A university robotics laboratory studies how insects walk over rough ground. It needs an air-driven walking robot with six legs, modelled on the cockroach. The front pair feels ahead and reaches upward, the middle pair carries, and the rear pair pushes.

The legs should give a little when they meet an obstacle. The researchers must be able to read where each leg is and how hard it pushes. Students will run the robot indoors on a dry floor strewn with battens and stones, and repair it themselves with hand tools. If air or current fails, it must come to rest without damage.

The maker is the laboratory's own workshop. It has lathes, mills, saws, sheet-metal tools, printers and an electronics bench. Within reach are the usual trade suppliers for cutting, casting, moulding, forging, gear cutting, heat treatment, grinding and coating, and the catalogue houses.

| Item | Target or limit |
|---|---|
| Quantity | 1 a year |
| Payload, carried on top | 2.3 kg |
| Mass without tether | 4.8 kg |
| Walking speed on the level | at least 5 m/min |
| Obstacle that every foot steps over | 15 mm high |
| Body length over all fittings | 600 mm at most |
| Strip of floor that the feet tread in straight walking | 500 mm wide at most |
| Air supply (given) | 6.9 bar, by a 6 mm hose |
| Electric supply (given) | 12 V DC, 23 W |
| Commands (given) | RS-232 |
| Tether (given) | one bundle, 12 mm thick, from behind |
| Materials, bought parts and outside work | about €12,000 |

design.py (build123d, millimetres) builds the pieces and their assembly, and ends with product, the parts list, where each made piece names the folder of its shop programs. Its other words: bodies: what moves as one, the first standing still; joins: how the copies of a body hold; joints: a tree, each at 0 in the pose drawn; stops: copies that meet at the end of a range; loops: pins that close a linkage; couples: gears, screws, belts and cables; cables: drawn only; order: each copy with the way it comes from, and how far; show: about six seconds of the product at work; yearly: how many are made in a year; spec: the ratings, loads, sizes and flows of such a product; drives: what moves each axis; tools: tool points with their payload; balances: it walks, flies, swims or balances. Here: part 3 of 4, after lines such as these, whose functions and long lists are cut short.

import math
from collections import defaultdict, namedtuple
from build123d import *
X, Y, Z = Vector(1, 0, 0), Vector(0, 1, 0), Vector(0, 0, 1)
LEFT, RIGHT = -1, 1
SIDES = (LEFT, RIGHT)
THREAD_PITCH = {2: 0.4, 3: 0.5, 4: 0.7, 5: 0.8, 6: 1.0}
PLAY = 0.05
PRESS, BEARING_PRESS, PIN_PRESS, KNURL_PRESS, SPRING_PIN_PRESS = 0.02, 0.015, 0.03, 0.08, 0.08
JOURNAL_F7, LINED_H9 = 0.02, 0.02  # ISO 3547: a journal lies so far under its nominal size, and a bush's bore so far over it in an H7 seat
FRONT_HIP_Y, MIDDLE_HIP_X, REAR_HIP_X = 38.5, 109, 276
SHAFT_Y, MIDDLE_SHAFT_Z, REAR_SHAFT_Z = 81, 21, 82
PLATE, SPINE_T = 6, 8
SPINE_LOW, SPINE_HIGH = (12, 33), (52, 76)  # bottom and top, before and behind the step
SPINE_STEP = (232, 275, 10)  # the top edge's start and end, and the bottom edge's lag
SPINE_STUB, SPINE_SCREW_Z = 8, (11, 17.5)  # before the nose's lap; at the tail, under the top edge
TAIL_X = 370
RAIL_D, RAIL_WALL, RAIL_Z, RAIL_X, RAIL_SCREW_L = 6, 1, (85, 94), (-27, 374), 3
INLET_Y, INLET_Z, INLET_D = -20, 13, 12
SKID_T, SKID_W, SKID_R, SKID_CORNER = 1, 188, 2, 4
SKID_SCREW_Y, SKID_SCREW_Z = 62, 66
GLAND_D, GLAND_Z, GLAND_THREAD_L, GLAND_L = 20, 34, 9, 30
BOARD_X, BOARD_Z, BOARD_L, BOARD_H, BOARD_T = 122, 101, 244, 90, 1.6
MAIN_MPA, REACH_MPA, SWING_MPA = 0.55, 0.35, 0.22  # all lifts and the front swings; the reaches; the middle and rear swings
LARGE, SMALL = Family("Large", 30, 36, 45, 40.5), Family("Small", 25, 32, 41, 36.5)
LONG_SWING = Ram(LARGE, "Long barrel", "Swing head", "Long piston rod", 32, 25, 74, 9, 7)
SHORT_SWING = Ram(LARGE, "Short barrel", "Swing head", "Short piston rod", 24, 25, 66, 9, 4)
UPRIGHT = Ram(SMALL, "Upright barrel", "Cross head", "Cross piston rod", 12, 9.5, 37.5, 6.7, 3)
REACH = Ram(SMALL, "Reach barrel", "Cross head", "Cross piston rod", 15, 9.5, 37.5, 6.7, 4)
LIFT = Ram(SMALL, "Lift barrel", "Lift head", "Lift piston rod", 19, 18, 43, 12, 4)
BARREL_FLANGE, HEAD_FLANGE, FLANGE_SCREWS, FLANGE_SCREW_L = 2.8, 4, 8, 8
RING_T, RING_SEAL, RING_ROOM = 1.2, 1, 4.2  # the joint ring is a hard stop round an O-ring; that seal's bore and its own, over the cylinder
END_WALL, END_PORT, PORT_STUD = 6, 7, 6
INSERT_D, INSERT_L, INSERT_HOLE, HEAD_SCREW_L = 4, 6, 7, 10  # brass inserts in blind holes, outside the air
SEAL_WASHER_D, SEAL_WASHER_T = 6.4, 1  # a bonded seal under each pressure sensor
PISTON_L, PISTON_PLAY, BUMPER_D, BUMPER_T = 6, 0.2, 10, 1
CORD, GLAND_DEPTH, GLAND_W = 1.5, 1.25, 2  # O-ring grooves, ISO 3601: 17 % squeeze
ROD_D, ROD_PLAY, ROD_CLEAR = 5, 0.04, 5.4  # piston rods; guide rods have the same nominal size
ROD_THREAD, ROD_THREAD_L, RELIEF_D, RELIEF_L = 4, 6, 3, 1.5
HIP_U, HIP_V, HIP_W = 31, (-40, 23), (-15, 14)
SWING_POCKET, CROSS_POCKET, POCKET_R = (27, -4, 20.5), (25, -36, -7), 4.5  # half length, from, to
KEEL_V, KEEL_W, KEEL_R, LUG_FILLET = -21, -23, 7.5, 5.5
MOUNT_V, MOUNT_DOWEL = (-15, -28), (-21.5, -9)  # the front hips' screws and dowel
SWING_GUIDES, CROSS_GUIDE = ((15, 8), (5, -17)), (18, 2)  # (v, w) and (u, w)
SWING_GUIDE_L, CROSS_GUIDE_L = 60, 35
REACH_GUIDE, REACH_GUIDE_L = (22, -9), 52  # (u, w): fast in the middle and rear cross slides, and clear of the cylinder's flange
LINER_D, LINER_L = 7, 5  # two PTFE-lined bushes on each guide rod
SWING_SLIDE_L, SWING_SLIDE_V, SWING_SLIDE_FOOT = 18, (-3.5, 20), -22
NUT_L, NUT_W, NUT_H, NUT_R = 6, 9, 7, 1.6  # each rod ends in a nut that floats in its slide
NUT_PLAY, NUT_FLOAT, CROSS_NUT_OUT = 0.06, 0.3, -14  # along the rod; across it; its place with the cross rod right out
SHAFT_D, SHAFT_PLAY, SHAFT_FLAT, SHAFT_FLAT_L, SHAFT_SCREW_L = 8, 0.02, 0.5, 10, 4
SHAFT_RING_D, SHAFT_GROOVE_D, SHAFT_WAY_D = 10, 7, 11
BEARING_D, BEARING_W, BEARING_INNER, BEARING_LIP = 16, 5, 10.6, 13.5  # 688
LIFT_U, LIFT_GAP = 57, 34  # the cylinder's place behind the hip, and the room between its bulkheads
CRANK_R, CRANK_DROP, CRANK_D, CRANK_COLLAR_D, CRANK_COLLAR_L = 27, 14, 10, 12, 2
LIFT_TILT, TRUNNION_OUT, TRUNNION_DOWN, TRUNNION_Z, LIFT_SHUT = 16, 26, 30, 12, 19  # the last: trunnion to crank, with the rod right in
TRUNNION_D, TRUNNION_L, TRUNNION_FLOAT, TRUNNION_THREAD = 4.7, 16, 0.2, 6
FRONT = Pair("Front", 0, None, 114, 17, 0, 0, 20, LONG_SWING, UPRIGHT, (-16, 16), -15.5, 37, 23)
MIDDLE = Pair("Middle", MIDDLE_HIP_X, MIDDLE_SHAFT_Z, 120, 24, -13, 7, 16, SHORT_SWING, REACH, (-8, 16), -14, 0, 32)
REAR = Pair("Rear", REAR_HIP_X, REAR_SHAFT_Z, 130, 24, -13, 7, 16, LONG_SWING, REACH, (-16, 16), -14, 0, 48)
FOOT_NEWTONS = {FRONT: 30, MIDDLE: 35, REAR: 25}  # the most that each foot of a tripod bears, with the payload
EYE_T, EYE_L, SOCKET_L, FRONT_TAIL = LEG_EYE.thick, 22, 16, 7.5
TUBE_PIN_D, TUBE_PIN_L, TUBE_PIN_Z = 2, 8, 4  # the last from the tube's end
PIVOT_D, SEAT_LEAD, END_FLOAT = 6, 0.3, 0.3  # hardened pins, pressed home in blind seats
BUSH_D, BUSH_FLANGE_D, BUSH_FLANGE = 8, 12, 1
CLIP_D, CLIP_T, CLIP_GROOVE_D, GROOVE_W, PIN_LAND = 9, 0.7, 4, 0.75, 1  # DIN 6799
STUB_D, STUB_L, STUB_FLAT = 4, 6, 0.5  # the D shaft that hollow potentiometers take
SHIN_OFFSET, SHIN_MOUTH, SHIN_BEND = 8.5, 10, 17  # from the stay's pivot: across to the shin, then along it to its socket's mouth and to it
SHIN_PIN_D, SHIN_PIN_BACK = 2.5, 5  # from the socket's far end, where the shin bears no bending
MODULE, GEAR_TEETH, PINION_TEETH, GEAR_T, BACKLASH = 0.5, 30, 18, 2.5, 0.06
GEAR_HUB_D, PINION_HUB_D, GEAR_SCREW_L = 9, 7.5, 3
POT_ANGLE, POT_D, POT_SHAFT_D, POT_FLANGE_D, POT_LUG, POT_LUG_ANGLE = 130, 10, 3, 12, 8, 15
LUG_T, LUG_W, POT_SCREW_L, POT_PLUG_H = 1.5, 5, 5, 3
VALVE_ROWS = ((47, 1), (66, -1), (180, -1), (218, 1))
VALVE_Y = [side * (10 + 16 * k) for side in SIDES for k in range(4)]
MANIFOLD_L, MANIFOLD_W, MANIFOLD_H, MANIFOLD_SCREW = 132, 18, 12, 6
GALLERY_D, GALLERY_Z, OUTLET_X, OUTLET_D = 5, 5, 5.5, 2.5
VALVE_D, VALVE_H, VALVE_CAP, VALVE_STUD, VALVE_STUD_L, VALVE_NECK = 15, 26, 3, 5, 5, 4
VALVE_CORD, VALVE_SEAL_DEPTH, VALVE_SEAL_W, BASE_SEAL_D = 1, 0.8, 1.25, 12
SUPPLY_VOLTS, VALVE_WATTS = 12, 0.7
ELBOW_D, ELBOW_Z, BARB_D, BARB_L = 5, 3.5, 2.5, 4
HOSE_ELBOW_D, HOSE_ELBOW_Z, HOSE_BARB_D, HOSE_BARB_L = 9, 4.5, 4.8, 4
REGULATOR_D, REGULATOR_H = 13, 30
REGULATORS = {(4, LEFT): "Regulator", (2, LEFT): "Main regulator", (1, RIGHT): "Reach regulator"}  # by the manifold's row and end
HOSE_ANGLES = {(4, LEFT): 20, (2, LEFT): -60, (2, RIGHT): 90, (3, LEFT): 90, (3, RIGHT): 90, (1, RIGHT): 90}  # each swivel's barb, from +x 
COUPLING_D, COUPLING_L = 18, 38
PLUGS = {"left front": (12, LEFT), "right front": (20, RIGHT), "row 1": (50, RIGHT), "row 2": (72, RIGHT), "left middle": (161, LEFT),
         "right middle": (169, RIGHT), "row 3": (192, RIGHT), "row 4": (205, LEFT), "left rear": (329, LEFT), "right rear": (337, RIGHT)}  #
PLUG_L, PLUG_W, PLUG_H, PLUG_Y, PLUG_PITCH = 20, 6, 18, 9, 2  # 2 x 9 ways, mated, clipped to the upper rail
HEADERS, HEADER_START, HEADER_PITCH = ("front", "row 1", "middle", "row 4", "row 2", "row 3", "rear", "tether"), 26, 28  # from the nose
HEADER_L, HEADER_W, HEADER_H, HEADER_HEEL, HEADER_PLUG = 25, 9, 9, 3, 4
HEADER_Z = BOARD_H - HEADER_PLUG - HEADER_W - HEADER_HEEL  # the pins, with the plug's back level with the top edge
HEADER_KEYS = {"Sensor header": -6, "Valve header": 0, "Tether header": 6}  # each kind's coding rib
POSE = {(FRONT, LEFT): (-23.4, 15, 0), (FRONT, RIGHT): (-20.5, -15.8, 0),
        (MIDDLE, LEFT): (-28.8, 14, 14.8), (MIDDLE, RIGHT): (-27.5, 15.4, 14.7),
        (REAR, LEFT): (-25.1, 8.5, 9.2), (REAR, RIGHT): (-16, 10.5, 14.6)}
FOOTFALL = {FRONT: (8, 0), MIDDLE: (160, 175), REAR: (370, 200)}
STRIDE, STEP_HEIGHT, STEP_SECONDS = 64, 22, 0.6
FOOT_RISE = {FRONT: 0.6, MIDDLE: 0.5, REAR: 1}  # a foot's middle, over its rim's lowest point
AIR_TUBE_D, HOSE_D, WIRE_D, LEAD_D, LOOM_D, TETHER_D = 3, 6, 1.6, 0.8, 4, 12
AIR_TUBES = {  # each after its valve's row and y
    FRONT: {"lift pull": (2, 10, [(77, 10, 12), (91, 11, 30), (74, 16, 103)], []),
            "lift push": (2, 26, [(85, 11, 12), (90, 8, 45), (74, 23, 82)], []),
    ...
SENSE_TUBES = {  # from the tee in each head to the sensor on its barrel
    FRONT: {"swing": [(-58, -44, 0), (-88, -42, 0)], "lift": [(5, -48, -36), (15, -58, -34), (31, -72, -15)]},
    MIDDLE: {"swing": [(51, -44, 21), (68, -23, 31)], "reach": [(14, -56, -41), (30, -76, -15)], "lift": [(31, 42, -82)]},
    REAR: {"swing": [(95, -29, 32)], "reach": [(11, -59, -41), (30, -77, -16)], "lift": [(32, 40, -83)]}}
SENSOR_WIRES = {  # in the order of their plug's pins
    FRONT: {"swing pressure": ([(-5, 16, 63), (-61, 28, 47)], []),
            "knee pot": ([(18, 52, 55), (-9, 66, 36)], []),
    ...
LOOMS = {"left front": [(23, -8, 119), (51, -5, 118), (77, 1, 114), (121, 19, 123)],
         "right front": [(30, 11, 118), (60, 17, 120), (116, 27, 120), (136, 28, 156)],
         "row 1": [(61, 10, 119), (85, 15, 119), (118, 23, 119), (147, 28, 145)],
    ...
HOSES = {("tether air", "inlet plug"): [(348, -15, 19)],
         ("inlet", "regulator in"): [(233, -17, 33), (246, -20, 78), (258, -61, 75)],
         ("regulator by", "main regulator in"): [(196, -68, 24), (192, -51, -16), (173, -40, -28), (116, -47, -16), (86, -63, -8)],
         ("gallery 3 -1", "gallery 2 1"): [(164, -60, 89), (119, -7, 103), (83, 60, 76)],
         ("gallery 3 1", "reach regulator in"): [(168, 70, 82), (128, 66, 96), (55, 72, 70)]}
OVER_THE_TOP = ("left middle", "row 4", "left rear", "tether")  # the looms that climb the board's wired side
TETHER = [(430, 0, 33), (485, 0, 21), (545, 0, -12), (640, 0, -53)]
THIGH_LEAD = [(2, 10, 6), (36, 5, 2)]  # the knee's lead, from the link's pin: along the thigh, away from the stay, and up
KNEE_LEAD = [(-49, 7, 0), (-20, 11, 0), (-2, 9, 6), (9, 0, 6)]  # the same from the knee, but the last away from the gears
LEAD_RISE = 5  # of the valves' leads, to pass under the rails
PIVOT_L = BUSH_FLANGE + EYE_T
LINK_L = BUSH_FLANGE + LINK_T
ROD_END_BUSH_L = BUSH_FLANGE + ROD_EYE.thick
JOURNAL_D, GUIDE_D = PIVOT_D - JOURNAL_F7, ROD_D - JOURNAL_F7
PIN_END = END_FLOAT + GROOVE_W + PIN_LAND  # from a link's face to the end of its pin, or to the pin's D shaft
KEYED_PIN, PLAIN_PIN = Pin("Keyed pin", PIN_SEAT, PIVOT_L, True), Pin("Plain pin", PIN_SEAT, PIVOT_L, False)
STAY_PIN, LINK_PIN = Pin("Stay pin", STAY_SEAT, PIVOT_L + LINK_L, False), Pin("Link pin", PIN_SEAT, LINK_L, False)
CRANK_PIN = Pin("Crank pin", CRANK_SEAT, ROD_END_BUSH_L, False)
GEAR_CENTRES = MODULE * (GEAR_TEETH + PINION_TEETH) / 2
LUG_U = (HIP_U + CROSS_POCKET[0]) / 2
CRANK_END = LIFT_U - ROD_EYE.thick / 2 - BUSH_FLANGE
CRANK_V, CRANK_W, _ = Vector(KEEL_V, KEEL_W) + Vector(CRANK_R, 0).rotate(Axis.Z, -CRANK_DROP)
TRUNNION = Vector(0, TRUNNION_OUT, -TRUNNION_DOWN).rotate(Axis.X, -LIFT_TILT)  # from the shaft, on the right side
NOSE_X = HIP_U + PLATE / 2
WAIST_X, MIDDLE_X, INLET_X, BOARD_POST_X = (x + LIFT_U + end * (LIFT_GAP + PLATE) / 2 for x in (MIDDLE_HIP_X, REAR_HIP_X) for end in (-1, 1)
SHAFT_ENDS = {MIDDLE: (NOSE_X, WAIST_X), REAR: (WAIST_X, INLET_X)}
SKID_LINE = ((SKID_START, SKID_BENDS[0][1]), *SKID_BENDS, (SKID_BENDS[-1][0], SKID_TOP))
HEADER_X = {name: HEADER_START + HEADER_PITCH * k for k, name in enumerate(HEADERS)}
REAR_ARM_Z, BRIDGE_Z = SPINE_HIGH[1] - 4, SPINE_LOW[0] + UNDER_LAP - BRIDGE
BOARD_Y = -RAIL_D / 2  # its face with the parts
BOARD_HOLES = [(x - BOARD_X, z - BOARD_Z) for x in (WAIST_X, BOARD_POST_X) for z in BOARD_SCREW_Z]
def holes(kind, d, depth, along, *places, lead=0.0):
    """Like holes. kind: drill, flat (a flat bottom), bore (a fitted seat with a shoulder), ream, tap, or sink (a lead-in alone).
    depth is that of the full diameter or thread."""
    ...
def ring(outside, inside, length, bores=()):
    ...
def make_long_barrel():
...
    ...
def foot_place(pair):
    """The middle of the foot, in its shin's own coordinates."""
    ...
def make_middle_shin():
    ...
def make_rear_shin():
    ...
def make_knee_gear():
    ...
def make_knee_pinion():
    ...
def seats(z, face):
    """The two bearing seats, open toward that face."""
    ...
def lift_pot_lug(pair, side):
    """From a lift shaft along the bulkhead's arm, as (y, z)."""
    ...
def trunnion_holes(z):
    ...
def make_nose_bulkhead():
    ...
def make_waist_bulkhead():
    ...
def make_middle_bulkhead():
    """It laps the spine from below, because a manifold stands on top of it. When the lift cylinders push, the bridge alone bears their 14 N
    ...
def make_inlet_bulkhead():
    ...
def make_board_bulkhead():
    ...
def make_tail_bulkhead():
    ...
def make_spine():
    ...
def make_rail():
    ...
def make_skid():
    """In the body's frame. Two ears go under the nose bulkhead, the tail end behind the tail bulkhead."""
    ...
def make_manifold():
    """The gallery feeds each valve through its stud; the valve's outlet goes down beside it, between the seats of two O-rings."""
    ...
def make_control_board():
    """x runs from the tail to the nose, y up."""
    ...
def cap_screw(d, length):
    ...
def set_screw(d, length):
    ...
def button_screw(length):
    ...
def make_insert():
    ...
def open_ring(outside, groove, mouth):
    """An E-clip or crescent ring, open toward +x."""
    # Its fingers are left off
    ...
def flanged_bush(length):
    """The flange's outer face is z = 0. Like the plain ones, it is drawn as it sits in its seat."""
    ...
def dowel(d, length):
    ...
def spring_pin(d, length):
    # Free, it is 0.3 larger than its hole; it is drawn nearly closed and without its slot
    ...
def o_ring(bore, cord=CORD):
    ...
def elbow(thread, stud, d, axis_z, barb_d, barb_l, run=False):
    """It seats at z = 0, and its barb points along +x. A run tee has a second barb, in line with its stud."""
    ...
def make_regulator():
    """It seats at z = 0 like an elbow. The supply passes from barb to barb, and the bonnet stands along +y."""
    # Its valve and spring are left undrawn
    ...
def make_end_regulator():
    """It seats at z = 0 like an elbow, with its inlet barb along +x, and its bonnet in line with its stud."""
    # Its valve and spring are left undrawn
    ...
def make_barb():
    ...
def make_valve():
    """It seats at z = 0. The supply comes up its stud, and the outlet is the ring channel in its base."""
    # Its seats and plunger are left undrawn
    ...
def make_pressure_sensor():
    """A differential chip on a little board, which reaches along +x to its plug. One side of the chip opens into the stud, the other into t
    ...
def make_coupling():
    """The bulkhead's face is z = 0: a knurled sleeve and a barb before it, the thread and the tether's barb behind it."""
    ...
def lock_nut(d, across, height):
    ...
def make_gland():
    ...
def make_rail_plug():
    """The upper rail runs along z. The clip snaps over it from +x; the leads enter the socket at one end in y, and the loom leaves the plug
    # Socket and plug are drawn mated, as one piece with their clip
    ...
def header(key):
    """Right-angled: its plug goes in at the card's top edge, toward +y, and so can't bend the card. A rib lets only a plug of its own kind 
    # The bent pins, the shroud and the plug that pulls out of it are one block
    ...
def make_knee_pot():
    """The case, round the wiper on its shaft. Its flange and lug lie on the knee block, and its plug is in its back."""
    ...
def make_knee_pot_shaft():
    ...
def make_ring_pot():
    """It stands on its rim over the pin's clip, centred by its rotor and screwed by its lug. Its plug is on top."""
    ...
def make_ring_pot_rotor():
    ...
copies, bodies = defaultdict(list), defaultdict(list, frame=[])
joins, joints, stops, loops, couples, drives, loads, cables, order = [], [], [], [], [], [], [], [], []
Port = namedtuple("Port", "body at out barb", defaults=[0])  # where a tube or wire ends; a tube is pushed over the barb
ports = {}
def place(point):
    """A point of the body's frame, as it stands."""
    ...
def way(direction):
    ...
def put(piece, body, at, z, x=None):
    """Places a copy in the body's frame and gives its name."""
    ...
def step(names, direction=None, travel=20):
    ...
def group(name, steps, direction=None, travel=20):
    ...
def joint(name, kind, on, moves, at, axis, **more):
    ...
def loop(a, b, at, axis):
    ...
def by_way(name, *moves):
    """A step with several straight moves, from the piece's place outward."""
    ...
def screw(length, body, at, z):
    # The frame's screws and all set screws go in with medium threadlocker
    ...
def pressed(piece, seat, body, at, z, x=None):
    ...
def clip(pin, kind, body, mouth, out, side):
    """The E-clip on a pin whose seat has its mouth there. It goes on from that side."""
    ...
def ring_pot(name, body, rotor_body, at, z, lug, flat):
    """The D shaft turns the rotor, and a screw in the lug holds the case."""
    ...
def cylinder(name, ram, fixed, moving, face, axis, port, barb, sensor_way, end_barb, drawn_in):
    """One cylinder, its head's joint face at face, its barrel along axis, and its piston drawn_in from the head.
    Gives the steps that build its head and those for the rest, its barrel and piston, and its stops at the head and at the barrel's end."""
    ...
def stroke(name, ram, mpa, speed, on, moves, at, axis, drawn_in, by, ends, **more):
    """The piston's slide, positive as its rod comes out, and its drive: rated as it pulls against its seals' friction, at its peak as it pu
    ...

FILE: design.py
class Leg:
    """A hip block with its two slides, and the parallelogram of thigh, stay, link and knee block."""

    def __init__(self, pair, side, cross, swing, lift=0):
        self.pair, self.side, self.cross, self.swing, self.lift = pair, side, cross, swing, lift
        self.name = f"{'left' if side == LEFT else 'right'} {pair.name.lower()}"
        if pair is FRONT:
            self.hip, self.v, self.w, self.origin = "frame", -Z, Y * side, Y * side * FRONT_HIP_Y
            self.drawn_in = {"swing": pair.swing_range[1] - swing, "lift": pair.cross_out - cross}
        else:
            self.hip, self.shaft = f"{self.name} hip", Vector(pair.x, side * SHAFT_Y, pair.shaft_z)
            self.v, self.w = (level.rotate(Axis.X, -side * lift) for level in (Y * side, Z))
            self.origin = self.shaft - self.v * KEEL_V - self.w * KEEL_W
            self.crank_pin, self.trunnion = self.at(LIFT_U, CRANK_V, CRANK_W), self.shaft + Vector(LIFT_U, side * TRUNNION.Y, TRUNNION.Z)
            self.drawn_in = {"swing": swing - pair.swing_range[0], "reach": pair.cross_out - cross,
                             "lift stroke": LIFT_SHUT + LIFT.stroke - (self.trunnion - self.crank_pin).length}
        plane = pair.slide_top + BUSH_FLANGE + EYE_T / 2
        self.thigh_pin, self.stay_pin = self.at(pair.thigh_u, cross, plane), self.at(swing, pair.stay_v, plane)
        span = self.stay_pin - self.thigh_pin
        forward = span.normalized().cross(self.w) * -side
        self.link_pin = self.thigh_pin + span / 2 + forward * math.sqrt(pair.side**2 - span.length**2 / 4)
        self.thigh_way, self.knee_way = (self.link_pin - self.thigh_pin) / pair.side, (self.stay_pin - self.link_pin) / pair.side
        self.thigh_knee = self.thigh_pin + self.thigh_way * pair.thigh
        self.stay_knee = self.thigh_knee + self.knee_way * pair.side
        self.gear_side = self.w if pair is FRONT else -self.w
        normal = self.knee_way.cross(self.thigh_way).normalized()
        self.knee = Plane(self.stay_knee + self.gear_side * PIVOT_L, x_dir=self.knee_way.rotate(Axis((0, 0, 0), normal), pair.shin_turn), z_dir=normal)
        self.mesh = self.across_knee(knee_centres(pair)[1])
        self.shin_top = self.knee.from_local_coords((-pair.shin_tail, -SHIN_OFFSET, 0))
        self.foot = place(self.shin_top + self.knee.x_dir * foot_place(pair).Z + self.gear_side * foot_place(pair).X)

    def at(self, u, v, w):
        return self.origin + X * u + self.v * v + self.w * w

    def across_knee(self, direction):
        return (self.knee.x_dir * direction.X + self.knee.y_dir * direction.Y).normalized()

    def body(self, link):
        return f"{self.name} {link}"

    def own(self, piece):
        """The front legs have their own version of some pieces."""
        return f"Front {piece.lower()}" if self.pair is FRONT else piece

    def build(self):
        return [*self.build_hip(), *self.build_thighs(), *self.build_knee()]

    def build_slide(self, kind, centre, along, length, guides, nut, slot, pin, pivot):
        """A slide with its rod's nut, its leg's pin, and a lined bush at each end of the guide holes that it runs by."""
        body = self.body(kind.lower())
        block = self.slides[kind] = put(self.own(kind), body, centre, self.w, X * self.side)
        liners = [step([pressed("Guide bush", block, body, guide + along * end * length / 2, along * -end) for guide in guides], along * end)
                  for end in SIDES if guides]
        self.pins[kind] = pressed(pin.name, block, body, pivot - self.w * (EYE_T / 2 + BUSH_FLANGE), self.w, X)
        return {"group": body, "steps": [step(block), *liners, step(self.pins[kind], self.w), step(put("Rod nut", body, nut, slot, along), -slot)]}

    def build_hip(self):
        """The heads are screwed on from inside the empty pockets. Slides and guide rods follow, then the pistons."""
        pair, v, w, hip = self.pair, self.v, self.w, self.hip
        self.block, self.pins, self.slides = put(self.own("Hip block"), hip, self.origin, w, X * self.side), {}, {}
        if pair is FRONT:
            rams = (("swing", pair.swing, MAIN_MPA, "swing slide", -X, HIP_U, Z, -w, Z, (w + Z).normalized(), 60),
                    ("lift", pair.cross, MAIN_MPA, "cross slide", -v, -HIP_V[0], -w, X, X, -w, 45))
        else:
            rams = (("swing", pair.swing, SWING_MPA, "swing slide", X, HIP_U, -v, w, w, -v, 60),
                    ("reach", pair.cross, REACH_MPA, "cross slide", -v, -HIP_V[0], -w, -X, X, -w, 45))
        heads, barrels = [], []
        for (job, ram, mpa, slide_body, axis, wall, port, barb, sensor_way, end_barb, speed), other in zip(rams, rams[::-1]):
            name, face, drawn_in = self.body(job), self.origin + axis * (wall + ram.head_l), self.drawn_in[job]
            first, rest, by, ends = cylinder(name, ram, hip, self.body(slide_body), face, axis, port, barb, sensor_way, end_barb, drawn_in)
            stroke(name, ram, mpa, speed, hip, self.body(slide_body), self.origin, axis, drawn_in, by, ends, after={self.body(other[0]): 0})
            seats = [Plane(face - axis * HIP_WALL, x_dir=port, z_dir=axis).from_local_coords(p) for p in head_screws(ram)]
            heads += [*group(f"{name} head", first, axis),
                      *[by_way(put("Head screw", hip, seat, -axis), axis * -(HEAD_SCREW_L + 1), w * 30) for seat in sorted(seats, key=w.dot)]]
            barrels += rest
        swing_group = self.build_slide("Swing slide", self.at(self.swing, 0, 0), X, SWING_SLIDE_L, [self.at(self.swing, *spot) for spot in SWING_GUIDES],
                                       self.at(self.swing, 0, 0), v, STAY_PIN, self.stay_pin)
        fixed_guides = [self.at(*spot) for spot in guide_places(CROSS_GUIDE, self.cross) if pair is FRONT]
        cross_group = self.build_slide("Cross slide", self.at(0, self.cross, 0), v, cross_slide_length(pair), fixed_guides,
                                       self.at(0, self.cross + CROSS_NUT_OUT - pair.cross_out, 0), w, KEYED_PIN, self.thigh_pin)
        swing_guides = [pressed("Swing guide rod", self.block, hip, self.at(-SWING_GUIDE_L / 2, *spot), X) for spot in SWING_GUIDES]
        if pair is FRONT:
            liners = []
            cross_guides = step([pressed("Cross guide rod", self.block, hip, self.at(*spot), v) for spot in guide_places(CROSS_GUIDE, HIP_V[0] + 0.5)], v, 65)
        else:
            liners = [step([pressed("Guide bush", self.block, hip, self.at(*spot), v * -end) for spot in guide_places(REACH_GUIDE, wall)], v * end, 35)
                      for end, wall in zip(SIDES, (HIP_V[0], SWING_POCKET[1]))]
            tails = guide_places(REACH_GUIDE, HIP_V[0] - 0.5 - self.drawn_in["reach"])
            cross_guides = step([pressed("Reach guide rod", self.slides["Cross slide"], self.body("cross slide"), self.at(*spot), v) for spot in tails], -v, 55)
        swing = [swing_group, step("@" + swing_group["group"], w, 45), step(swing_guides, X if pair is FRONT else -X, 65)]
        return [step(self.block), *liners, *heads, cross_group, by_way("@" + cross_group["group"], v * 1.5, w * 35),
                *([cross_guides, *swing] if pair is FRONT else [*swing, cross_guides]), *barrels]

    def build_thighs(self):
        """Each tube is bonded into its eyes with epoxy, and pinned: the pins clock the eyes while it cures, and hold them after."""
        pair, w, out, along, steps = self.pair, self.w, self.gear_side, self.thigh_way, []
        thigh, stay = self.body("thigh"), self.body("stay")
        under, flat, link_at = w * (EYE_T / 2 + BUSH_FLANGE), w.cross(along), self.link_pin + w * EYE_T / 2
        for body, piece, pivot, socket, knee, slide_body, knee_pin in (
                (thigh, self.own("Thigh head"), self.thigh_pin, self.link_pin, self.thigh_knee, "cross slide", PLAIN_PIN),
                (stay, "Hip eye", self.stay_pin, self.stay_pin, self.stay_knee, "swing slide", KEYED_PIN)):
            top, knee_eye = put(piece, body, pivot, along, flat), put("Knee eye", body, knee, -along, along.cross(out))
            tube = put(f"{pair.name} thigh tube", body, socket + along * (EYE_L - SOCKET_L), along, flat)
            reach = along * (EYE_L - SOCKET_L + TUBE_PIN_Z)
            locks = [pressed("Tube pin", eye_name, body, at - w * TUBE_PIN_L / 2, w) for eye_name, at in ((top, socket + reach), (knee_eye, knee - reach))]
            joins.extend([[tube, top, "glue"], [tube, knee_eye, "glue"], *[[lock, tube, "press"] for lock in locks]])
            self.pins[body] = pressed(knee_pin.name, knee_eye, body, knee + out * EYE_T / 2, out, self.mesh)
            built = [step(top), step(pressed("Pivot bush", top, body, pivot - under, w), -w)]
            if body == thigh:
                self.pins["link"] = pressed(LINK_PIN.name, top, thigh, link_at, w)
                built.append(step(self.pins["link"], w))
            built += [step(tube, along), *group(f"{body} knee eye", [step(knee_eye), step(self.pins[body], out)], along), step(locks, w)]
            steps += group(body, built, w, 25)
            joint(f"{body} pivot", "hinge", self.body(slide_body), body, pivot, w)
        joint(self.body("link pivot"), "hinge", thigh, self.body("link"), link_at, w)
        loop(self.body("link"), self.body("swing slide"), self.stay_pin, w)
        link_body, flange = self.body("link"), link_at + w * END_FLOAT / 2
        plate = put(self.own("Link"), link_body, flange + w * LINK_L, -w, self.knee_way)
        bushes = [pressed("Link bush", plate, link_body, flange + self.knee_way * far, w) for far in (0, pair.side)]
        return [*steps, clip(self.pins["Cross slide"], KEYED_PIN, self.body("cross slide"), self.thigh_pin - under, w, -along),
                *group(link_body, [step(plate), step(bushes, -w)], w),
                clip(self.pins["Swing slide"], STAY_PIN, self.body("swing slide"), self.stay_pin - under, w, along),
                clip(self.pins["link"], LINK_PIN, thigh, link_at, w, along),
                *ring_pot(self.body("thigh pot"), thigh, self.body("cross slide"), self.thigh_pin + w * EYE_T / 2, w, along * pot_side(pair), -X)]

    def build_knee(self):
        """The shin is bonded with epoxy over the whole length of its socket. Its pin clocks it while that cures, and holds it after."""
        pair, out, knee, mesh = self.pair, self.gear_side, self.knee, self.mesh
        shin, pinion_body, thigh, stay = (self.body(link) for link in ("shin", "pinion", "thigh", "stay"))
        pivots = [p + out * EYE_T / 2 for p in (self.thigh_knee, self.stay_knee)]
        pot_centre, gear_up, lug = knee.origin + mesh * GEAR_CENTRES, out * (EYE_T / 2 + PIN_END), self.across_knee(knee_lug(pair))
        pot_back, tooth = pot_centre - out * EYE_T / 2, (-mesh).rotate(Axis((0, 0, 0), out), 180 / PINION_TEETH)
        block = put(self.own("Knee block"), shin, knee.origin, knee.z_dir, knee.x_dir)
        rod = put(f"{pair.name} shin", shin, self.shin_top, knee.x_dir, out)
        lock = pressed("Shin pin", block, shin, knee.from_local_coords((knee_back(pair) + SHIN_PIN_BACK, -SHIN_OFFSET, -EYE_T / 2)), knee.z_dir)
        pot, spindle = put("Knee pot", shin, pot_back, out, lug), put("Knee pot shaft", pinion_body, pot_back, out, tooth)
        pinion, gear = put("Knee pinion", pinion_body, pot_centre + gear_up, out, tooth), put("Knee gear", stay, knee.origin + gear_up, out, mesh)
        grubs = [step(put("Gear screw", body, at + gear_up + out * (GEAR_T + STUB_L) / 2 - x * (d / 2 - STUB_FLAT + GEAR_SCREW_L), -x), -x, 4)
                 for body, at, x, d in ((pinion_body, pot_centre, tooth, POT_SHAFT_D), (stay, knee.origin, mesh, STUB_D))]
        joins.extend([[rod, block, "glue"], [lock, rod, "press"]])
        ports[self.body("knee pot")] = Port(shin, pot_back, -out)
        loads.append({"on": rod, "newtons": FOOT_NEWTONS[pair], "way": Z, "at": self.foot})
        joint(self.body("knee"), "hinge", stay, shin, knee.origin, out)
        joint(pinion_body, "hinge", shin, pinion_body, pot_centre, out)
        loop(shin, thigh, self.thigh_knee, out)
        couples.append({"follows": pinion_body, "drive": self.body("knee"), "ratio": GEAR_TEETH / PINION_TEETH, "between": [pinion, gear]})
        steps = [step(block), step([pressed("Pivot bush", block, shin, p, out) for p in pivots], -out),
                 step(rod, knee.x_dir, pair.shin_tail + SHIN_BEND), step(lock, out), step([pot, spindle], out),
                 step(put("Pot screw", shin, pot_centre + lug * POT_LUG + out * (EYE_T / 2 + LUG_T), out), out),
                 step(pinion, out), grubs[0]]
        return [*group(shin, steps, out, 25), clip(self.pins[thigh], PLAIN_PIN, thigh, pivots[0], out, -self.knee_way),
                clip(self.pins[stay], KEYED_PIN, stay, pivots[1], out, -mesh), step(gear, out), grubs[1]]

    def hang(self):
        """A middle or rear leg goes in as one unit, with its hub in the mouth of the rear bearing's seat, and takes its shaft.
        Its lift cylinder is built under it."""
        pair, hip, w, name, on_shaft = self.pair, self.hip, self.w, self.body("lift"), lambda x: self.shaft + X * (x - pair.x)
        crank_pin, trunnion, drawn_in = self.crank_pin, self.trunnion, self.drawn_in["lift stroke"]
        down = (trunnion - crank_pin).normalized()
        outward, barrel_body, piston_body = X.cross(down) * self.side, self.body("lift barrel"), self.body("lift piston")
        built = self.build()
        crank, mouth = pressed("Crank", self.block, hip, crank_pin - X * LIFT_U, X), crank_pin + X * (CRANK_END - LIFT_U)
        pin = pressed(CRANK_PIN.name, crank, hip, mouth, X)
        built[1:1] = group(f"{self.name} crank", [step(crank), step(pin, X)], X, 2 * HIP_U + 5)
        front, rear = (on_shaft(x + end * PLATE / 2) for x, end in zip(SHAFT_ENDS[pair], SIDES))
        shaft = put(f"{pair.name} lift shaft", hip, front, X, w)
        rings = [put("Shaft ring", hip, at + X * end * (PLAY + (GROOVE_W - CLIP_T) / 2), X * end, -self.v) for at, end in zip((front, rear), SIDES)]
        grubs = [put("Shaft screw", hip, on_shaft(pair.x + end * LUG_U) - w * (SHAFT_D / 2 - SHAFT_FLAT + SHAFT_SCREW_L), -w) for end in SIDES]
        joins.extend([ring_name, shaft, "snap"] for ring_name in rings)
        first, rest, by, ends = cylinder(name, LIFT, barrel_body, piston_body, trunnion + down * TRUNNION_Z, down, outward, X, -X, -outward, drawn_in)
        rod_end = put("Lift rod end", piston_body, crank_pin, down, outward * self.side)
        joint(name, "hinge", "frame", hip, self.shaft, X * self.side, range=[lift_angle(out) + self.lift for out in (0, LIFT.stroke)])
        joint(f"{name} trunnion", "hinge", "frame", barrel_body, trunnion, X)
        stroke(f"{name} stroke", LIFT, MAIN_MPA, 50, barrel_body, piston_body, trunnion, down, drawn_in, by, ends)
        loop(piston_body, hip, crank_pin, X)
        lug = lift_pot_lug(pair, self.side).normalized()
        return [{"group": f"{self.name} leg", "steps": built}, by_way(f"@{self.name} leg", X * -1.2, self.v * 150),
                step(shaft, X, shaft_span(pair) + LIFT_GAP + 2 * PLATE), step(rings, self.v, SHAFT_RING_D), step(grubs, -w, 6),
                *ring_pot(f"{name} pot", "frame", hip, rear, X, Vector(0, lug.X, lug.Y), -w),
                *group(f"{name} rod end", [step(rod_end), step(pressed("Rod end bush", rod_end, piston_body, mouth, X), -X)], X, PIVOT_L),
                clip(pin, CRANK_PIN, hip, mouth, X, outward), *group(f"{name} head", first, down, 30),
                *[step(put("Trunnion pin", "frame", trunnion + X * end * (LIFT_GAP / 2 + PLATE), X * end), X * end, TRUNNION_L + 1) for end in SIDES], *rest]

    def bolt_on(self, bulkhead):
        """A front hip is dowelled and screwed to the nose bulkhead."""
        return [step(pressed("Hip dowel", bulkhead, "frame", self.at(HIP_U - PLATE, *MOUNT_DOWEL), X), -X), *group(f"{self.name} leg", self.build(), -X, 40),
                step([screw(12, "frame", self.at(HIP_U + PLATE, v, 0), X) for v in MOUNT_V], X, 15)]

    def connect(self):
        """A tube from its valve to each end of each cylinder, one from each rod side to its pressure sensor, and a wire from the leg's plug to each sensor."""
        pair, side, along, wires = self.pair, self.side, self.thigh_way, SENSOR_WIRES[self.pair]
        bends = lambda frame, hip: on_frame(frame, side) + [(self.hip, self.at(*point)) for point in hip]
        tube = "#cfcfca plastic" if pair is FRONT else "black plastic"
        for name, (row, y, *points) in AIR_TUBES[pair].items():
            cable(AIR_TUBE_D, tube, ports[f"outlet {row} {side * y}"], bends(*points), ports[self.body(name)])
        for job, points in SENSE_TUBES[pair].items():
            tee, sensor = ports[self.body(f"{job} tee")], ports[self.body(f"{job} sensor")]
            cable(AIR_TUBE_D, tube, tee, [(tee.body, self.at(*point)) for point in points], sensor)
        away, over = (along * self.knee_way.dot(along) - self.knee_way).normalized(), -self.gear_side
        on_thigh = [*[self.link_pin + along * a + away * b + self.w * c for a, b, c in THIGH_LEAD],
                    *[self.thigh_knee + along * a + away * b + over * c for a, b, c in KNEE_LEAD]]
        for k, (name, points) in enumerate(wires.items()):
            run = bends(*points) + [(self.body("thigh"), point) for point in on_thigh if name == "knee pot"]
            cable(WIRE_D, "#77787a plastic", plug_pin(self.name, 1.5 * (k - (len(wires) - 1) / 2)), run, ports[self.body(name)])


def lift_angle(out):
    """The hip's angle above level, with the lift rod that far out."""
    far, near = LIFT_SHUT + out, TRUNNION.length
    opening = math.acos((CRANK_R**2 + near**2 - far**2) / (2 * CRANK_R * near))
    return math.degrees(math.atan2(TRUNNION.Z, TRUNNION.Y) + opening) + CRANK_DROP


def build_frame(legs):
    """Spine and bulkheads. The half laps are push fits, which locate each plate; a screw only keeps it home. Gives the bulkheads by their x."""
    plates = {}
    order.append(step(put("Spine", "frame", Vector(), -Y, X)))
    for piece, x in (("Nose", NOSE_X), ("Waist", WAIST_X), ("Middle", MIDDLE_X), ("Inlet", INLET_X), ("Board", BOARD_POST_X)):
        plates[x] = put(f"{piece} bulkhead", "frame", X * x, X, Y)
        steps = [step(plates[x])]
        for leg in legs:
            for end, face in zip(SHAFT_ENDS.get(leg.pair, ()), SIDES):
                if end == x:
                    at = Vector(x + face * PLATE / 2, leg.shaft.Y, leg.shaft.Z)
                    steps.append(step([pressed("Bearing outer ring", plates[x], "frame", at, X * -face), put("Bearing inner ring", leg.hip, at, X * -face)],
                                      X * face, 10))
        bottom, length = (SPINE_HIGH[0], 20) if x > SPINE_STEP[0] else (BRIDGE_Z, 30) if x == MIDDLE_X else (SPINE_LOW[0], 18)
        order.extend(group(f"{piece.lower()} bulkhead", steps, Z, 30) if steps[1:] else [step(plates[x], -Z if x == MIDDLE_X else Z, 30)])
        order.append(step(screw(length, "frame", Vector(x, 0, bottom), -Z), -Z, length + 5))
    order.extend([step(put("Tail bulkhead", "frame", X * TAIL_X, X, Y), X, 30),
                  step([screw(10, "frame", Vector(TAIL_X + PLATE / 2, 0, SPINE_HIGH[1] - z), X) for z in SPINE_SCREW_Z], X, 15)])
    return plates


def build_valves():
    """The supply passes row 4's regulator to the main one on row 2, which also feeds row 3 and, through that, row 1's regulator."""
    hoses = {end: X.rotate(Axis.Y, -angle) for end, angle in HOSE_ANGLES.items()}
    regulators = []
    for row, (x, outlets) in enumerate(VALVE_ROWS, 1):
        foot = Vector(x, 0, SPINE_LOW[1])
        tops, outs = [foot + Y * y + Z * MANIFOLD_H for y in VALVE_Y], [foot + Y * y + X * outlets * OUTLET_X for y in VALVE_Y]
        steps = [step(put("Manifold", "frame", foot, Z, X * outlets)),
                 step([put(seal, "frame", p - Z * VALVE_SEAL_DEPTH / 2, Z) for seal in ("Valve stud seal", "Valve base seal") for p in tops], Z, 5),
                 step([put("Valve", "frame", p, Z) for p in tops], Z, 10), step([put("Barb", "frame", p, -Z) for p in outs], -Z, 10)]
        for y, top, out in zip(VALVE_Y, tops, outs):
            ports[f"coil {row} {y}"] = Port("frame", top + Z * (VALVE_H + VALVE_CAP), Z)
            ports[f"stud {row} {y}"] = Port("frame", top - Z * VALVE_STUD_L, Z)
            ports[f"outlet {row} {y}"] = Port("frame", out - Z * (2 + BARB_L), -Z, BARB_L)
        for side in SIDES:
            end, barb, regulator = foot + Vector(0, side * MANIFOLD_L / 2, GALLERY_Z), hoses.get((row, side)), REGULATORS.get((row, side))
            # The plugs go in with thread sealant
            fitting = put(regulator or ("Hose elbow" if barb else "Gallery plug"), "frame", end, Y * side, barb)
            (regulators if regulator else steps).append(step(fitting, Y * side, 10))
            mouth = lambda out, d: Port("frame", end + Y * side * HOSE_ELBOW_Z + out * (d / 2 + HOSE_BARB_L), out, HOSE_BARB_L)
            if regulator:
                ports[f"{regulator.lower()} in"] = mouth(barb, REGULATOR_D)
            elif barb:
                ports[f"gallery {row} {side}"] = mouth(barb, HOSE_ELBOW_D)
            if regulator == "Regulator":
                ports["regulator by"] = mouth(-barb, REGULATOR_D)
        order.extend([*group(f"valve row {row}", steps, Z, 60),
                      step([screw(18, "frame", Vector(x + side * MANIFOLD_SCREW, 0, SPINE_LOW[1] + MANIFOLD_H), Z) for side in SIDES], Z, 40)])
    order.extend(regulators)


def header_kind(name):
    return "Tether header" if name == "tether" else "Valve header" if name.startswith("row") else "Sensor header"

def build_services():
    """Rails with the looms' plugs, the air inlet, the board, and last the skid with the tether's gland."""
    rails = [put("Rail", "frame", Vector(RAIL_X[0], 0, z), X) for z in RAIL_Z]
    plugs = {put("Rail plug", "frame", Vector(x, 0, RAIL_Z[1]), X, Y * side): side for x, side in PLUGS.values()}
    locks = [put("Rail screw", "frame", Vector(x, -RAIL_D / 2 - RAIL_SCREW_L, z), -Y) for x in (NOSE_X, TAIL_X) for z in RAIL_Z]
    joins.extend([plug, rails[1], "snap"] for plug in plugs)
    inlet = Vector(INLET_X - PLATE / 2, INLET_Y, INLET_Z)
    ports["inlet"], ports["inlet plug"] = Port("frame", inlet - X * (COUPLING_L + 6), -X, 6), Port("frame", inlet + X * 18, X, 6)
    corner = Vector(BOARD_X + BOARD_L, BOARD_Y - BOARD_T, BOARD_Z)
    board = put("Control board", "frame", corner, Y, -X)
    headers = []
    for name, x in HEADER_X.items():
        foot = Vector(BOARD_X + x, BOARD_Y, BOARD_Z + HEADER_Z)
        headers.append(put(header_kind(name), "frame", foot, Y, X))
        plug = foot + Y * HEADER_H / 2 + Z * (BOARD_H - HEADER_Z - HEADER_PLUG / 2)
        ports[f"header {name} top"] = Port("frame", plug + Z * HEADER_PLUG / 2, Z)
        ports[f"header {name} face"] = Port("frame", plug + Y * (HEADER_H - 3) / 2, Y)
    joins.extend([name, board, "solder"] for name in headers)
    tail, under = SKID_LINE[-1][0] + SKID_T / 2, SKID_LINE[0][1] - SKID_T / 2
    mouth, parting = Vector(tail - GLAND_THREAD_L, 0, GLAND_Z), (Y + Z).normalized()
    ports["tether"] = Port("frame", mouth + X * (GLAND_THREAD_L + GLAND_L), X, GLAND_THREAD_L + GLAND_L)
    ports["tether air"] = Port("frame", mouth - parting * LOOM_D / 2, (-2 * X - Y - Z).normalized())
    ports["tether cable"] = Port("frame", mouth + parting * HOSE_D / 2, -X)
    skid = [step(put("Skid", "frame", Vector(), Z, X)), step(put("Tether gland", "frame", Vector(tail, 0, GLAND_Z), X), X),
            step(put("Gland nut", "frame", Vector(tail - SKID_T, 0, GLAND_Z), -X), -X, 10)]
    order.extend([step(rails, -X, RAIL_X[1] - RAIL_X[0]), step(locks, -Y, 8),
                  *[step([plug for plug in plugs if plugs[plug] == side], Y * side, RAIL_D + 2) for side in SIDES],
                  step(put("Air coupling", "frame", inlet, -X), -X, 25), step(put("Coupling nut", "frame", inlet + X * PLATE, X), X, 18),
                  *group("board", [step(board), step(headers, Y)], Z, 100),
                  step([screw(6, "frame", corner + Vector(x - BOARD_L, 0, z), -Y) for x, z in BOARD_HOLES], -Y, 12),
                  *group("skid", skid, X - 2 * Z, 100),
                  step([screw(6, "frame", Vector(NOSE_X, side * SKID_SCREW_Y, under), -Z) for side in SIDES], -Z, 12),
                  step([screw(6, "frame", Vector(tail, side * SKID_SCREW_Y, SKID_SCREW_Z), X) for side in SIDES], X, 12)])


def on_frame(points, side=RIGHT):
    return [("frame", Vector(x, side * y, z)) for x, y, z in points]


def cable(d, finish, start, bends, end=None):
    """From one port through the bends, each (body, point), to another."""
    def reach(port, sign):
        return [[port.body, place(port.at - port.out * depth), way(port.out * sign)] for depth in sorted({port.barb, 0}, reverse=sign > 0)]

    cables.append({"d": d, "finish": finish, "through": [*reach(start, 1), *[[body, place(point)] for body, point in bends],
                                                         *(reach(end, -1) if end else [])]})


def plug_pin(name, column, row=0):
    """A place on the underside of a rail plug, counted in contacts from its middle."""
    x, side = PLUGS[name]
    return Port("frame", Vector(x + PLUG_PITCH * column, side * PLUG_Y + PLUG_PITCH * row, RAIL_Z[1] - PLUG_H / 2), -Z)


def loom_ends(name):
    """From a rail plug or the tether to a header. The looms of a pair of legs share a header, side by side."""
    start = Port("frame", plug_pin(name, 0).at + Z * PLUG_H, Z) if name in PLUGS else ports["tether cable"]
    header_name = name if name in HEADERS else name.split()[-1]
    end = ports[f"header {header_name} {'top' if name in OVER_THE_TOP else 'face'}"]
    return start, end if name in HEADERS else end._replace(at=end.at - X * PLUGS[name][1] * LOOM_D)


def lay_harness():
    """Hoses from the tether through the manifolds, the valves' leads, and a loom from each plug on the rail to the board."""
    # Lacing ties the looms to the rails and each knee's lead to its thigh, with a loop left at every joint, and each hose has an ear clip
    cable(TETHER_D, "black rubber", ports["tether"], on_frame(TETHER))
    for (start, end), bends in HOSES.items():
        cable(HOSE_D, "#dcdcd4 plastic", ports[start], on_frame(bends), ports[end])
    for row in range(1, len(VALVE_ROWS) + 1):
        for k, y in enumerate(sorted(VALVE_Y)):
            coil = ports[f"coil {row} {y}"]
            for pole, colour in zip(SIDES, ("black plastic", "#c8c8c8 plastic")):
                start, end = coil._replace(at=coil.at + X * pole * 0.6), plug_pin(f"row {row}", k - (len(VALVE_Y) - 1) / 2, pole / 2)
                run = Vector(end.at.X - start.at.X, end.at.Y - start.at.Y)
                level = [("frame", start.at + Z * LEAD_RISE + run * share) for share in (0.2, 0.8)]
                cable(LEAD_D, colour, start, level if run.length > 2 * LEAD_RISE else [], end)
    for name, bends in LOOMS.items():
        start, end = loom_ends(name)
        cable(LOOM_D, "#b4b4b0 plastic", start, on_frame(bends), end)


legs = [Leg(*key, *pose) for key, pose in POSE.items()]
bulkheads = build_frame(legs)
for leg in legs:
    order.extend(leg.bolt_on(bulkheads[NOSE_X]) if leg.pair is FRONT else leg.hang())
build_valves()
build_services()
lay_harness()
for leg in legs:
    leg.connect()


def all_of(piece, shape):
    return [location * shape for location in copies[piece]]


if __name__ == "__main__":
    assembly = Compound(children=[
        *all_of("Spine", make_spine()),  # Spine
        *all_of("Nose bulkhead", make_nose_bulkhead()),  # Nose bulkhead
        *all_of("Waist bulkhead", make_waist_bulkhead()),  # Waist bulkhead
        *all_of("Middle bulkhead", make_middle_bulkhead()),  # Middle bulkhead
        *all_of("Inlet bulkhead", make_inlet_bulkhead()),  # Inlet bulkhead
        *all_of("Board bulkhead", make_board_bulkhead()),  # Board bulkhead
        *all_of("Tail bulkhead", make_tail_bulkhead()),  # Tail bulkhead
        *all_of("Rail", make_rail()),  # Rail
        *all_of("Skid", make_skid()),  # Skid
        *all_of("Manifold", make_manifold()),  # Manifold
        *all_of("Control board", make_control_board()),  # Control board
        *all_of("Hip block", make_hip_block()),  # Hip block
        *all_of("Front hip block", make_front_hip_block()),  # Front hip block
        *all_of("Swing slide", make_swing_slide()),  # Swing slide
        *all_of("Cross slide", make_cross_slide()),  # Cross slide
        *all_of("Front swing slide", make_front_swing_slide()),  # Front swing slide
        *all_of("Front cross slide", make_front_cross_slide()),  # Front cross slide
        *all_of("Rod nut", make_rod_nut()),  # Rod nut
        *all_of("Long barrel", make_long_barrel()),  # Long barrel
        *all_of("Short barrel", make_short_barrel()),  # Short barrel
        *all_of("Upright barrel", make_upright_barrel()),  # Upright barrel
        *all_of("Reach barrel", make_reach_barrel()),  # Reach barrel
        *all_of("Lift barrel", make_lift_barrel()),  # Lift barrel
        *all_of("Swing head", make_swing_head()),  # Swing head
        *all_of("Cross head", make_cross_head()),  # Cross head
        *all_of("Lift head", make_lift_head()),  # Lift head
        *all_of("Large joint ring", make_large_joint_ring()),  # Large joint ring
        *all_of("Small joint ring", make_small_joint_ring()),  # Small joint ring
        *all_of("Large piston", make_large_piston()),  # Large piston
        *all_of("Small piston", make_small_piston()),  # Small piston
        *all_of("Bumper", make_bumper()),  # Bumper
        *all_of("Long piston rod", make_long_piston_rod()),  # Long piston rod
        *all_of("Short piston rod", make_short_piston_rod()),  # Short piston rod
        *all_of("Cross piston rod", make_cross_piston_rod()),  # Cross piston rod
        *all_of("Lift piston rod", make_lift_piston_rod()),  # Lift piston rod
        *all_of("Middle lift shaft", make_middle_lift_shaft()),  # Middle lift shaft
        *all_of("Rear lift shaft", make_rear_lift_shaft()),  # Rear lift shaft
        *all_of("Crank", make_crank()),  # Crank
        *all_of("Trunnion pin", make_trunnion_pin()),  # Trunnion pin
        *all_of("Keyed pin", make_keyed_pin()),  # Keyed pin
        *all_of("Plain pin", make_plain_pin()),  # Plain pin
        *all_of("Stay pin", make_stay_pin()),  # Stay pin
        *all_of("Link pin", make_link_pin()),  # Link pin
        *all_of("Crank pin", make_crank_pin()),  # Crank pin
        *all_of("Lift rod end", make_lift_rod_end()),  # Lift rod end
        *all_of("Front thigh head", make_front_thigh_head()),  # Front thigh head
        *all_of("Thigh head", make_thigh_head()),  # Thigh head
        *all_of("Hip eye", make_hip_eye()),  # Hip eye
        *all_of("Knee eye", make_knee_eye()),  # Knee eye
        *all_of("Front thigh tube", make_front_thigh_tube()),  # Front thigh tube
        *all_of("Middle thigh tube", make_middle_thigh_tube()),  # Middle thigh tube
        *all_of("Rear thigh tube", make_rear_thigh_tube()),  # Rear thigh tube
        *all_of("Front link", make_front_link()),  # Front link
        *all_of("Link", make_link()),  # Link
        *all_of("Front knee block", make_front_knee_block()),  # Front knee block
        *all_of("Knee block", make_knee_block()),  # Knee block
        *all_of("Front shin", make_front_shin()),  # Front shin
        *all_of("Middle shin", make_middle_shin()),  # Middle shin
        *all_of("Rear shin", make_rear_shin()),  # Rear shin
        *all_of("Knee gear", make_knee_gear()),  # Knee gear
        *all_of("Knee pinion", make_knee_pinion()),  # Knee pinion
        *all_of("Rod bush", make_rod_bush()),  # Rod bush
        *all_of("Swing guide rod", dowel(GUIDE_D, SWING_GUIDE_L)),  # Swing guide rod
        *all_of("Cross guide rod", dowel(GUIDE_D, CROSS_GUIDE_L)),  # Cross guide rod
        *all_of("Reach guide rod", dowel(GUIDE_D, REACH_GUIDE_L)),  # Reach guide rod
        *all_of("Guide bush", ring(LINER_D + PIN_PRESS, ROD_D + LINED_H9, LINER_L)),  # Guide bush
        *all_of("Pivot bush", flanged_bush(PIVOT_L)),  # Pivot bush
        *all_of("Rod end bush", flanged_bush(ROD_END_BUSH_L)),  # Rod end bush
        *all_of("Link bush", flanged_bush(LINK_L)),  # Link bush
        *all_of("Pin clip", open_ring(CLIP_D, CLIP_GROOVE_D, 0.84 * CLIP_GROOVE_D)),  # Pin clip
        *all_of("Shaft ring", open_ring(SHAFT_RING_D, SHAFT_GROOVE_D, 0.88 * SHAFT_GROOVE_D)),  # Shaft ring
        *all_of("Tube pin", spring_pin(TUBE_PIN_D, TUBE_PIN_L)),  # Tube pin
        *all_of("Shin pin", spring_pin(SHIN_PIN_D, EYE_T)),  # Shin pin
        *all_of("Hip dowel", dowel(ROD_D, 2 * PLATE)),  # Hip dowel
        *all_of("Bearing outer ring", ring(BEARING_D, BEARING_INNER + 0.4, BEARING_W)),  # Bearing outer ring
        *all_of("Bearing inner ring", ring(BEARING_INNER, SHAFT_D, BEARING_W)),  # Bearing inner ring
        *all_of("Bonded seal", ring(SEAL_WASHER_D, 3.1, SEAL_WASHER_T)),  # Bonded seal
        *all_of("Rod seal", o_ring(ROD_D)),  # Rod seal
        *all_of("Large piston seal", o_ring(LARGE.bore - 2 * GLAND_DEPTH)),  # Large piston seal
        *all_of("Small piston seal", o_ring(SMALL.bore - 2 * GLAND_DEPTH)),  # Small piston seal
        *all_of("Large joint seal", o_ring(LARGE.bore + RING_SEAL)),  # Large joint seal
        *all_of("Small joint seal", o_ring(SMALL.bore + RING_SEAL)),  # Small joint seal
        *all_of("Valve stud seal", o_ring(VALVE_STUD, VALVE_CORD)),  # Valve stud seal
        *all_of("Valve base seal", o_ring(BASE_SEAL_D, VALVE_CORD)),  # Valve base seal
        *all_of("Insert", make_insert()),  # Insert
        *all_of("Head screw", button_screw(HEAD_SCREW_L)),  # Head screw
        *all_of("Flange screw", cap_screw(2, FLANGE_SCREW_L)),  # Flange screw
        *all_of("Pot screw", cap_screw(2, POT_SCREW_L)),  # Pot screw
        *all_of("Screw M3x6", cap_screw(3, 6)),  # Screw M3x6
        *all_of("Screw M3x10", cap_screw(3, 10)),  # Screw M3x10
        *all_of("Screw M3x12", cap_screw(3, 12)),  # Screw M3x12
        *all_of("Screw M3x18", cap_screw(3, 18)),  # Screw M3x18
        *all_of("Screw M3x20", cap_screw(3, 20)),  # Screw M3x20
        *all_of("Screw M3x30", cap_screw(3, 30)),  # Screw M3x30
        *all_of("Gear screw", set_screw(2, GEAR_SCREW_L)),  # Gear screw
        *all_of("Shaft screw", set_screw(3, SHAFT_SCREW_L)),  # Shaft screw
        *all_of("Rail screw", set_screw(3, RAIL_SCREW_L)),  # Rail screw
        *all_of("Gallery plug", set_screw(6, 5)),  # Gallery plug
        *all_of("Valve", make_valve()),  # Valve
        *all_of("Barb", make_barb()),  # Barb
        *all_of("Elbow", elbow(3, PORT_STUD, ELBOW_D, ELBOW_Z, BARB_D, BARB_L)),  # Elbow
        *all_of("Tee", elbow(3, PORT_STUD, ELBOW_D, ELBOW_Z, BARB_D, BARB_L, run=True)),  # Tee
        *all_of("Regulator", make_regulator()),  # Regulator
        *all_of("Main regulator", make_end_regulator()),  # Main regulator
        *all_of("Reach regulator", make_end_regulator()),  # Reach regulator
        *all_of("Hose elbow", elbow(6, 4, HOSE_ELBOW_D, HOSE_ELBOW_Z, HOSE_BARB_D, HOSE_BARB_L)),  # Hose elbow
        *all_of("Air coupling", make_coupling()),  # Air coupling
        *all_of("Coupling nut", lock_nut(INLET_D, 17, 4)),  # Coupling nut
        *all_of("Tether gland", make_gland()),  # Tether gland
        *all_of("Gland nut", lock_nut(GLAND_D, 26, 6)),  # Gland nut
        *all_of("Pressure sensor", make_pressure_sensor()),  # Pressure sensor
        *all_of("Ring pot", make_ring_pot()),  # Ring pot
        *all_of("Ring pot rotor", make_ring_pot_rotor()),  # Ring pot rotor
        *all_of("Knee pot", make_knee_pot()),  # Knee pot
        *all_of("Knee pot shaft", make_knee_pot_shaft()),  # Knee pot shaft
        *all_of("Rail plug", make_rail_plug()),  # Rail plug
        *all_of("Sensor header", header(HEADER_KEYS["Sensor header"])),  # Sensor header
        *all_of("Valve header", header(HEADER_KEYS["Valve header"])),  # Valve header
        *all_of("Tether header", header(HEADER_KEYS["Tether header"])),  # Tether header
    ])


def made(name, material, finish, threads=()):
    return name, {"folder": name.lower().replace(" ", "_"), "material": material, "finish": finish, **({"threads": list(threads)} if threads else {})}


def bought(name, what, material=None, finish=None, grams=None, *threads, **more):
    facts = {"bought": what, "material": material, "finish": finish, "grams": grams, "threads": list(threads), **more}
    return name, {key: value for key, value in facts.items() if value}


def thread(d, start, end, male=True, pitch=None):
    """A thread on a piece's own z axis."""
    return {"male": male, "d": d, "pitch": pitch or THREAD_PITCH[d], "from": [0, 0, start], "to": [0, 0, end]}


def tapped(bores):
    return [{"male": False, "d": b.d, "pitch": THREAD_PITCH[b.d], "from": b.at, "to": b.at + b.along * b.depth} for b in bores if b.kind == "tap"]


def foot_at(pair, x, z):
    """A right leg with the lowest point of its foot at that x and height, on the foot's own track."""
    count, nudge = 2 if pair is FRONT else 3, 0.01
    goal, values = Vector(x, FOOTFALL[pair][1], z + FOOT_RISE[pair]), Vector(POSE[pair, LEFT])
    for _ in range(6):
        foot = Leg(pair, RIGHT, *values).foot
        a, b, c = [*[(Leg(pair, RIGHT, *(values + axis * nudge)).foot - foot) / nudge for axis in (X, Y, Z)[:count]], Y][:3]
        miss = goal - foot
        values += Vector(miss.dot(b.cross(c)), miss.dot(c.cross(a)), miss.dot(a.cross(b)) * (count - 2)) / a.dot(b.cross(c))
    return Leg(pair, RIGHT, *values)


def stride(pair):
    """Eight places of a foot: back along the floor in four equal moves, then forward through the air in four."""
    share = ((0, 0), (0.25, 0), (0.5, 0), (0.75, 0), (1, 0), (0.9, 0.7), (0.5, 1), (0.1, 0.7))
    return [foot_at(pair, FOOTFALL[pair][0] + STRIDE * (back - 0.5), STEP_HEIGHT * up) for back, up in share]


def pose_of(leg, wanted):
    return {leg.body(job): round(depth - wanted.drawn_in[job], 2) for job, depth in leg.drawn_in.items()}


def walk():
    strides = {pair: stride(pair) for pair in FOOTFALL}
    beats = [{name: value for leg in legs
              for name, value in pose_of(leg, strides[leg.pair][(beat + 4 * ((leg.pair is MIDDLE) == (leg.side == LEFT))) % 8]).items()}
             for beat in range(8)]
    cycle = [{"move": beats[(6 + k) % 8], "seconds": STEP_SECONDS / 4, "steady": True} for k in range(1, 9)]
    reach = pose_of(legs[0], Leg(FRONT, LEFT, FRONT.cross_out - 2, FRONT.swing_range[0] + 2))
    return [{"move": beats[6], "seconds": 1}, *3 * cycle, *cycle[:4], {"move": reach, "seconds": 1}]


ALLOY, HARD_ALLOY, ACETAL, STAINLESS = "aluminium 6061-T6", "aluminium 7075-T6", "acetal (POM)", "stainless steel 303"
HARD_STEEL, PIN_STEEL = "bearing steel 100Cr6", "stainless steel 420"
BLACK, WHITE, BRIGHT = "#1c1c1e anodised aluminium", "white plastic", "aluminium"
RAMS = (LONG_SWING, SHORT_SWING, UPRIGHT, REACH, LIFT)
LINED = "steel-backed bronze with a PTFE lining, ISO 3547, greased at assembly"
product = {
    "name": "Pneumatic hexapod walking robot",
    "yearly": 1,
    "pieces": dict([
        *[made(name, ALLOY, BLACK) for name in ("Spine", "Hip block", "Front hip block", "Nose bulkhead", "Tail bulkhead", "Manifold")],
        *[made(f"{name} bulkhead", ALLOY, BLACK, tapped(trunnion_holes(z)))
          for name, z in (("Waist", MIDDLE_SHAFT_Z), ("Middle", MIDDLE_SHAFT_Z), ("Inlet", REAR_SHAFT_Z), ("Board", REAR_SHAFT_Z))],
        made("Rail", HARD_ALLOY, BRIGHT),
        made("Skid", "aluminium 5052-H32", BRIGHT),
        made("Control board", "FR4", "#8d8672 plastic"),
        *[made(name, HARD_ALLOY, BLACK) for name in ("Swing slide", "Cross slide", "Front swing slide", "Front cross slide")],
        made("Rod nut", HARD_ALLOY, BLACK, tapped(holes("tap", ROD_THREAD, NUT_L, -X, ROD_NUT_HOLES[0].at))),
        *[made(name, ACETAL, WHITE) for ram in RAMS for name in (ram.barrel, ram.head)],
        *[made(ram.rod, STAINLESS, "stainless steel", [thread(ROD_THREAD, -RELIEF_L, -ROD_THREAD_L),
                                                       thread(ROD_THREAD, ram.rod_l + RELIEF_L, ram.rod_l + ROD_THREAD_L)]) for ram in RAMS],
        *[made(f"{family.name} piston", ALLOY, BRIGHT, [thread(ROD_THREAD, 0, PISTON_L, male=False)]) for family in (LARGE, SMALL)],
        *[made(name, ACETAL, "black plastic") for name in ("Large joint ring", "Small joint ring")],
        made("Bumper", "rubber NBR", "black rubber"),
        *[made(f"{pair.name} lift shaft", HARD_ALLOY, BRIGHT) for pair in (MIDDLE, REAR)],
        made("Crank", HARD_ALLOY, BRIGHT),
        made("Trunnion pin", STAINLESS, "stainless steel", [thread(TRUNNION_THREAD, -1.5 * THREAD_PITCH[TRUNNION_THREAD], -PLATE)]),
        *[made(pin.name, PIN_STEEL, "stainless steel") for pin in (KEYED_PIN, PLAIN_PIN, STAY_PIN, LINK_PIN, CRANK_PIN)],
        made("Lift rod end", HARD_ALLOY, BLACK, tapped(ROD_END_HOLES)),
        *[made(name, HARD_ALLOY, BLACK) for name in ("Front thigh head", "Thigh head", "Hip eye", "Knee eye", "Front knee block", "Knee block")],
        *[made(name, HARD_ALLOY, BLACK) for name in ("Front link", "Link")],
        *[made(f"{pair.name} {name}", HARD_ALLOY, BRIGHT) for pair in (FRONT, MIDDLE, REAR) for name in ("thigh tube", "shin")],
        *[made(name, HARD_ALLOY, BRIGHT) for name in ("Knee gear", "Knee pinion")],
        made("Rod bush", "phosphor bronze", "bronze"),
        *[bought(f"{name} guide rod", f"hardened and ground shaft {ROD_D} f7 x {length}, ends chamfered", HARD_STEEL, "steel", grams)
          for name, length, grams in (("Swing", SWING_GUIDE_L, 9.2), ("Cross", CROSS_GUIDE_L, 5.4), ("Reach", REACH_GUIDE_L, 7.9))],
        bought("Guide bush", f"plain bush {ROD_D} x {LINER_D} x {LINER_L}, {LINED}", "sintered bronze", "bronze", 0.7),
        *[bought(name, f"flanged bush {PIVOT_D} x {BUSH_D} x {length}, {LINED}", "sintered bronze", "bronze", grams)
          for name, length, grams in (("Pivot bush", PIVOT_L, 2.2), ("Rod end bush", ROD_END_BUSH_L, 1.7), ("Link bush", LINK_L, 1.2))],
        bought("Pin clip", f"DIN6799 {CLIP_GROOVE_D}"),
        bought("Shaft ring", f"crescent retaining ring for a shaft of {SHAFT_D}, groove {SHAFT_GROOVE_D}", "spring steel", "blackened steel", 0.15,
               flexible=True),
        *[bought(name, f"slotted spring pin ISO 8752, {d} x {length}", "spring steel", "blackened steel", grams)
          for name, d, length, grams in (("Tube pin", TUBE_PIN_D, TUBE_PIN_L, 0.13), ("Shin pin", SHIN_PIN_D, EYE_T, 0.25))],
        bought("Hip dowel", f"ISO2338 {ROD_D}x{2 * PLATE}"),
        *[bought(f"Bearing {name} ring", "BEARING 688") for name in ("outer", "inner")],
        bought("Bonded seal", f"bonded sealing washer 3.1 x {SEAL_WASHER_D} x {SEAL_WASHER_T}, steel with a nitrile lip",
               "mild steel S235", "zinc steel", 0.15),
        bought("Rod seal", f"ORING {ROD_D}x{CORD}", "rubber NBR"),
        *[bought(f"{family.name} {kind} seal", f"ORING {family.bore + more:g}x{CORD}", "rubber NBR")
          for family in (LARGE, SMALL) for kind, more in (("piston", -2 * GLAND_DEPTH), ("joint", RING_SEAL))],
        *[bought(f"Valve {kind} seal", f"ORING {bore}x{VALVE_CORD}", "rubber NBR") for kind, bore in (("stud", VALVE_STUD), ("base", BASE_SEAL_D))],
        bought("Insert", f"INSERT M3x{INSERT_L}"),
        bought("Head screw", f"ISO7380 M3x{HEAD_SCREW_L}"),
        bought("Flange screw", f"ISO4762 M2x{FLANGE_SCREW_L}", finish="blackened steel"),
        bought("Pot screw", f"ISO4762 M2x{POT_SCREW_L}"),
        *[bought(f"Screw M3x{length}", f"ISO4762 M3x{length}") for length in (6, 10, 12, 18, 20, 30)],
        bought("Gear screw", f"ISO4026 M2x{GEAR_SCREW_L}"),
        bought("Shaft screw", f"ISO4026 M3x{SHAFT_SCREW_L}"),
        bought("Rail screw", f"ISO4026 M3x{RAIL_SCREW_L}"),
        bought("Gallery plug", "ISO4026 M6x5"),
        bought("Valve", f"3/2 solenoid air valve, M{VALVE_STUD} stud mount with a ring outlet, {SUPPLY_VOLTS} V {VALVE_WATTS} W, 8 bar, 100 Hz, with plug",
               "steel", "#55565a steel", 22, thread(VALVE_STUD, -VALVE_CORD, -VALVE_STUD_L)),
        bought("Barb", "barb fitting M3 for 3 mm tube, with seal", "brass", "nickel", 0.5, thread(3, 0, -3)),
        bought("Elbow", f"swivel barb elbow M3 x {PORT_STUD} for 3 mm tube, with seal", "brass", "nickel", 1.1, thread(3, 0, -PORT_STUD)),
        bought("Tee", f"swivel barb run tee M3 x {PORT_STUD} for 3 mm tube, with seal", "brass", "nickel", 1.2, thread(3, 0, -PORT_STUD)),
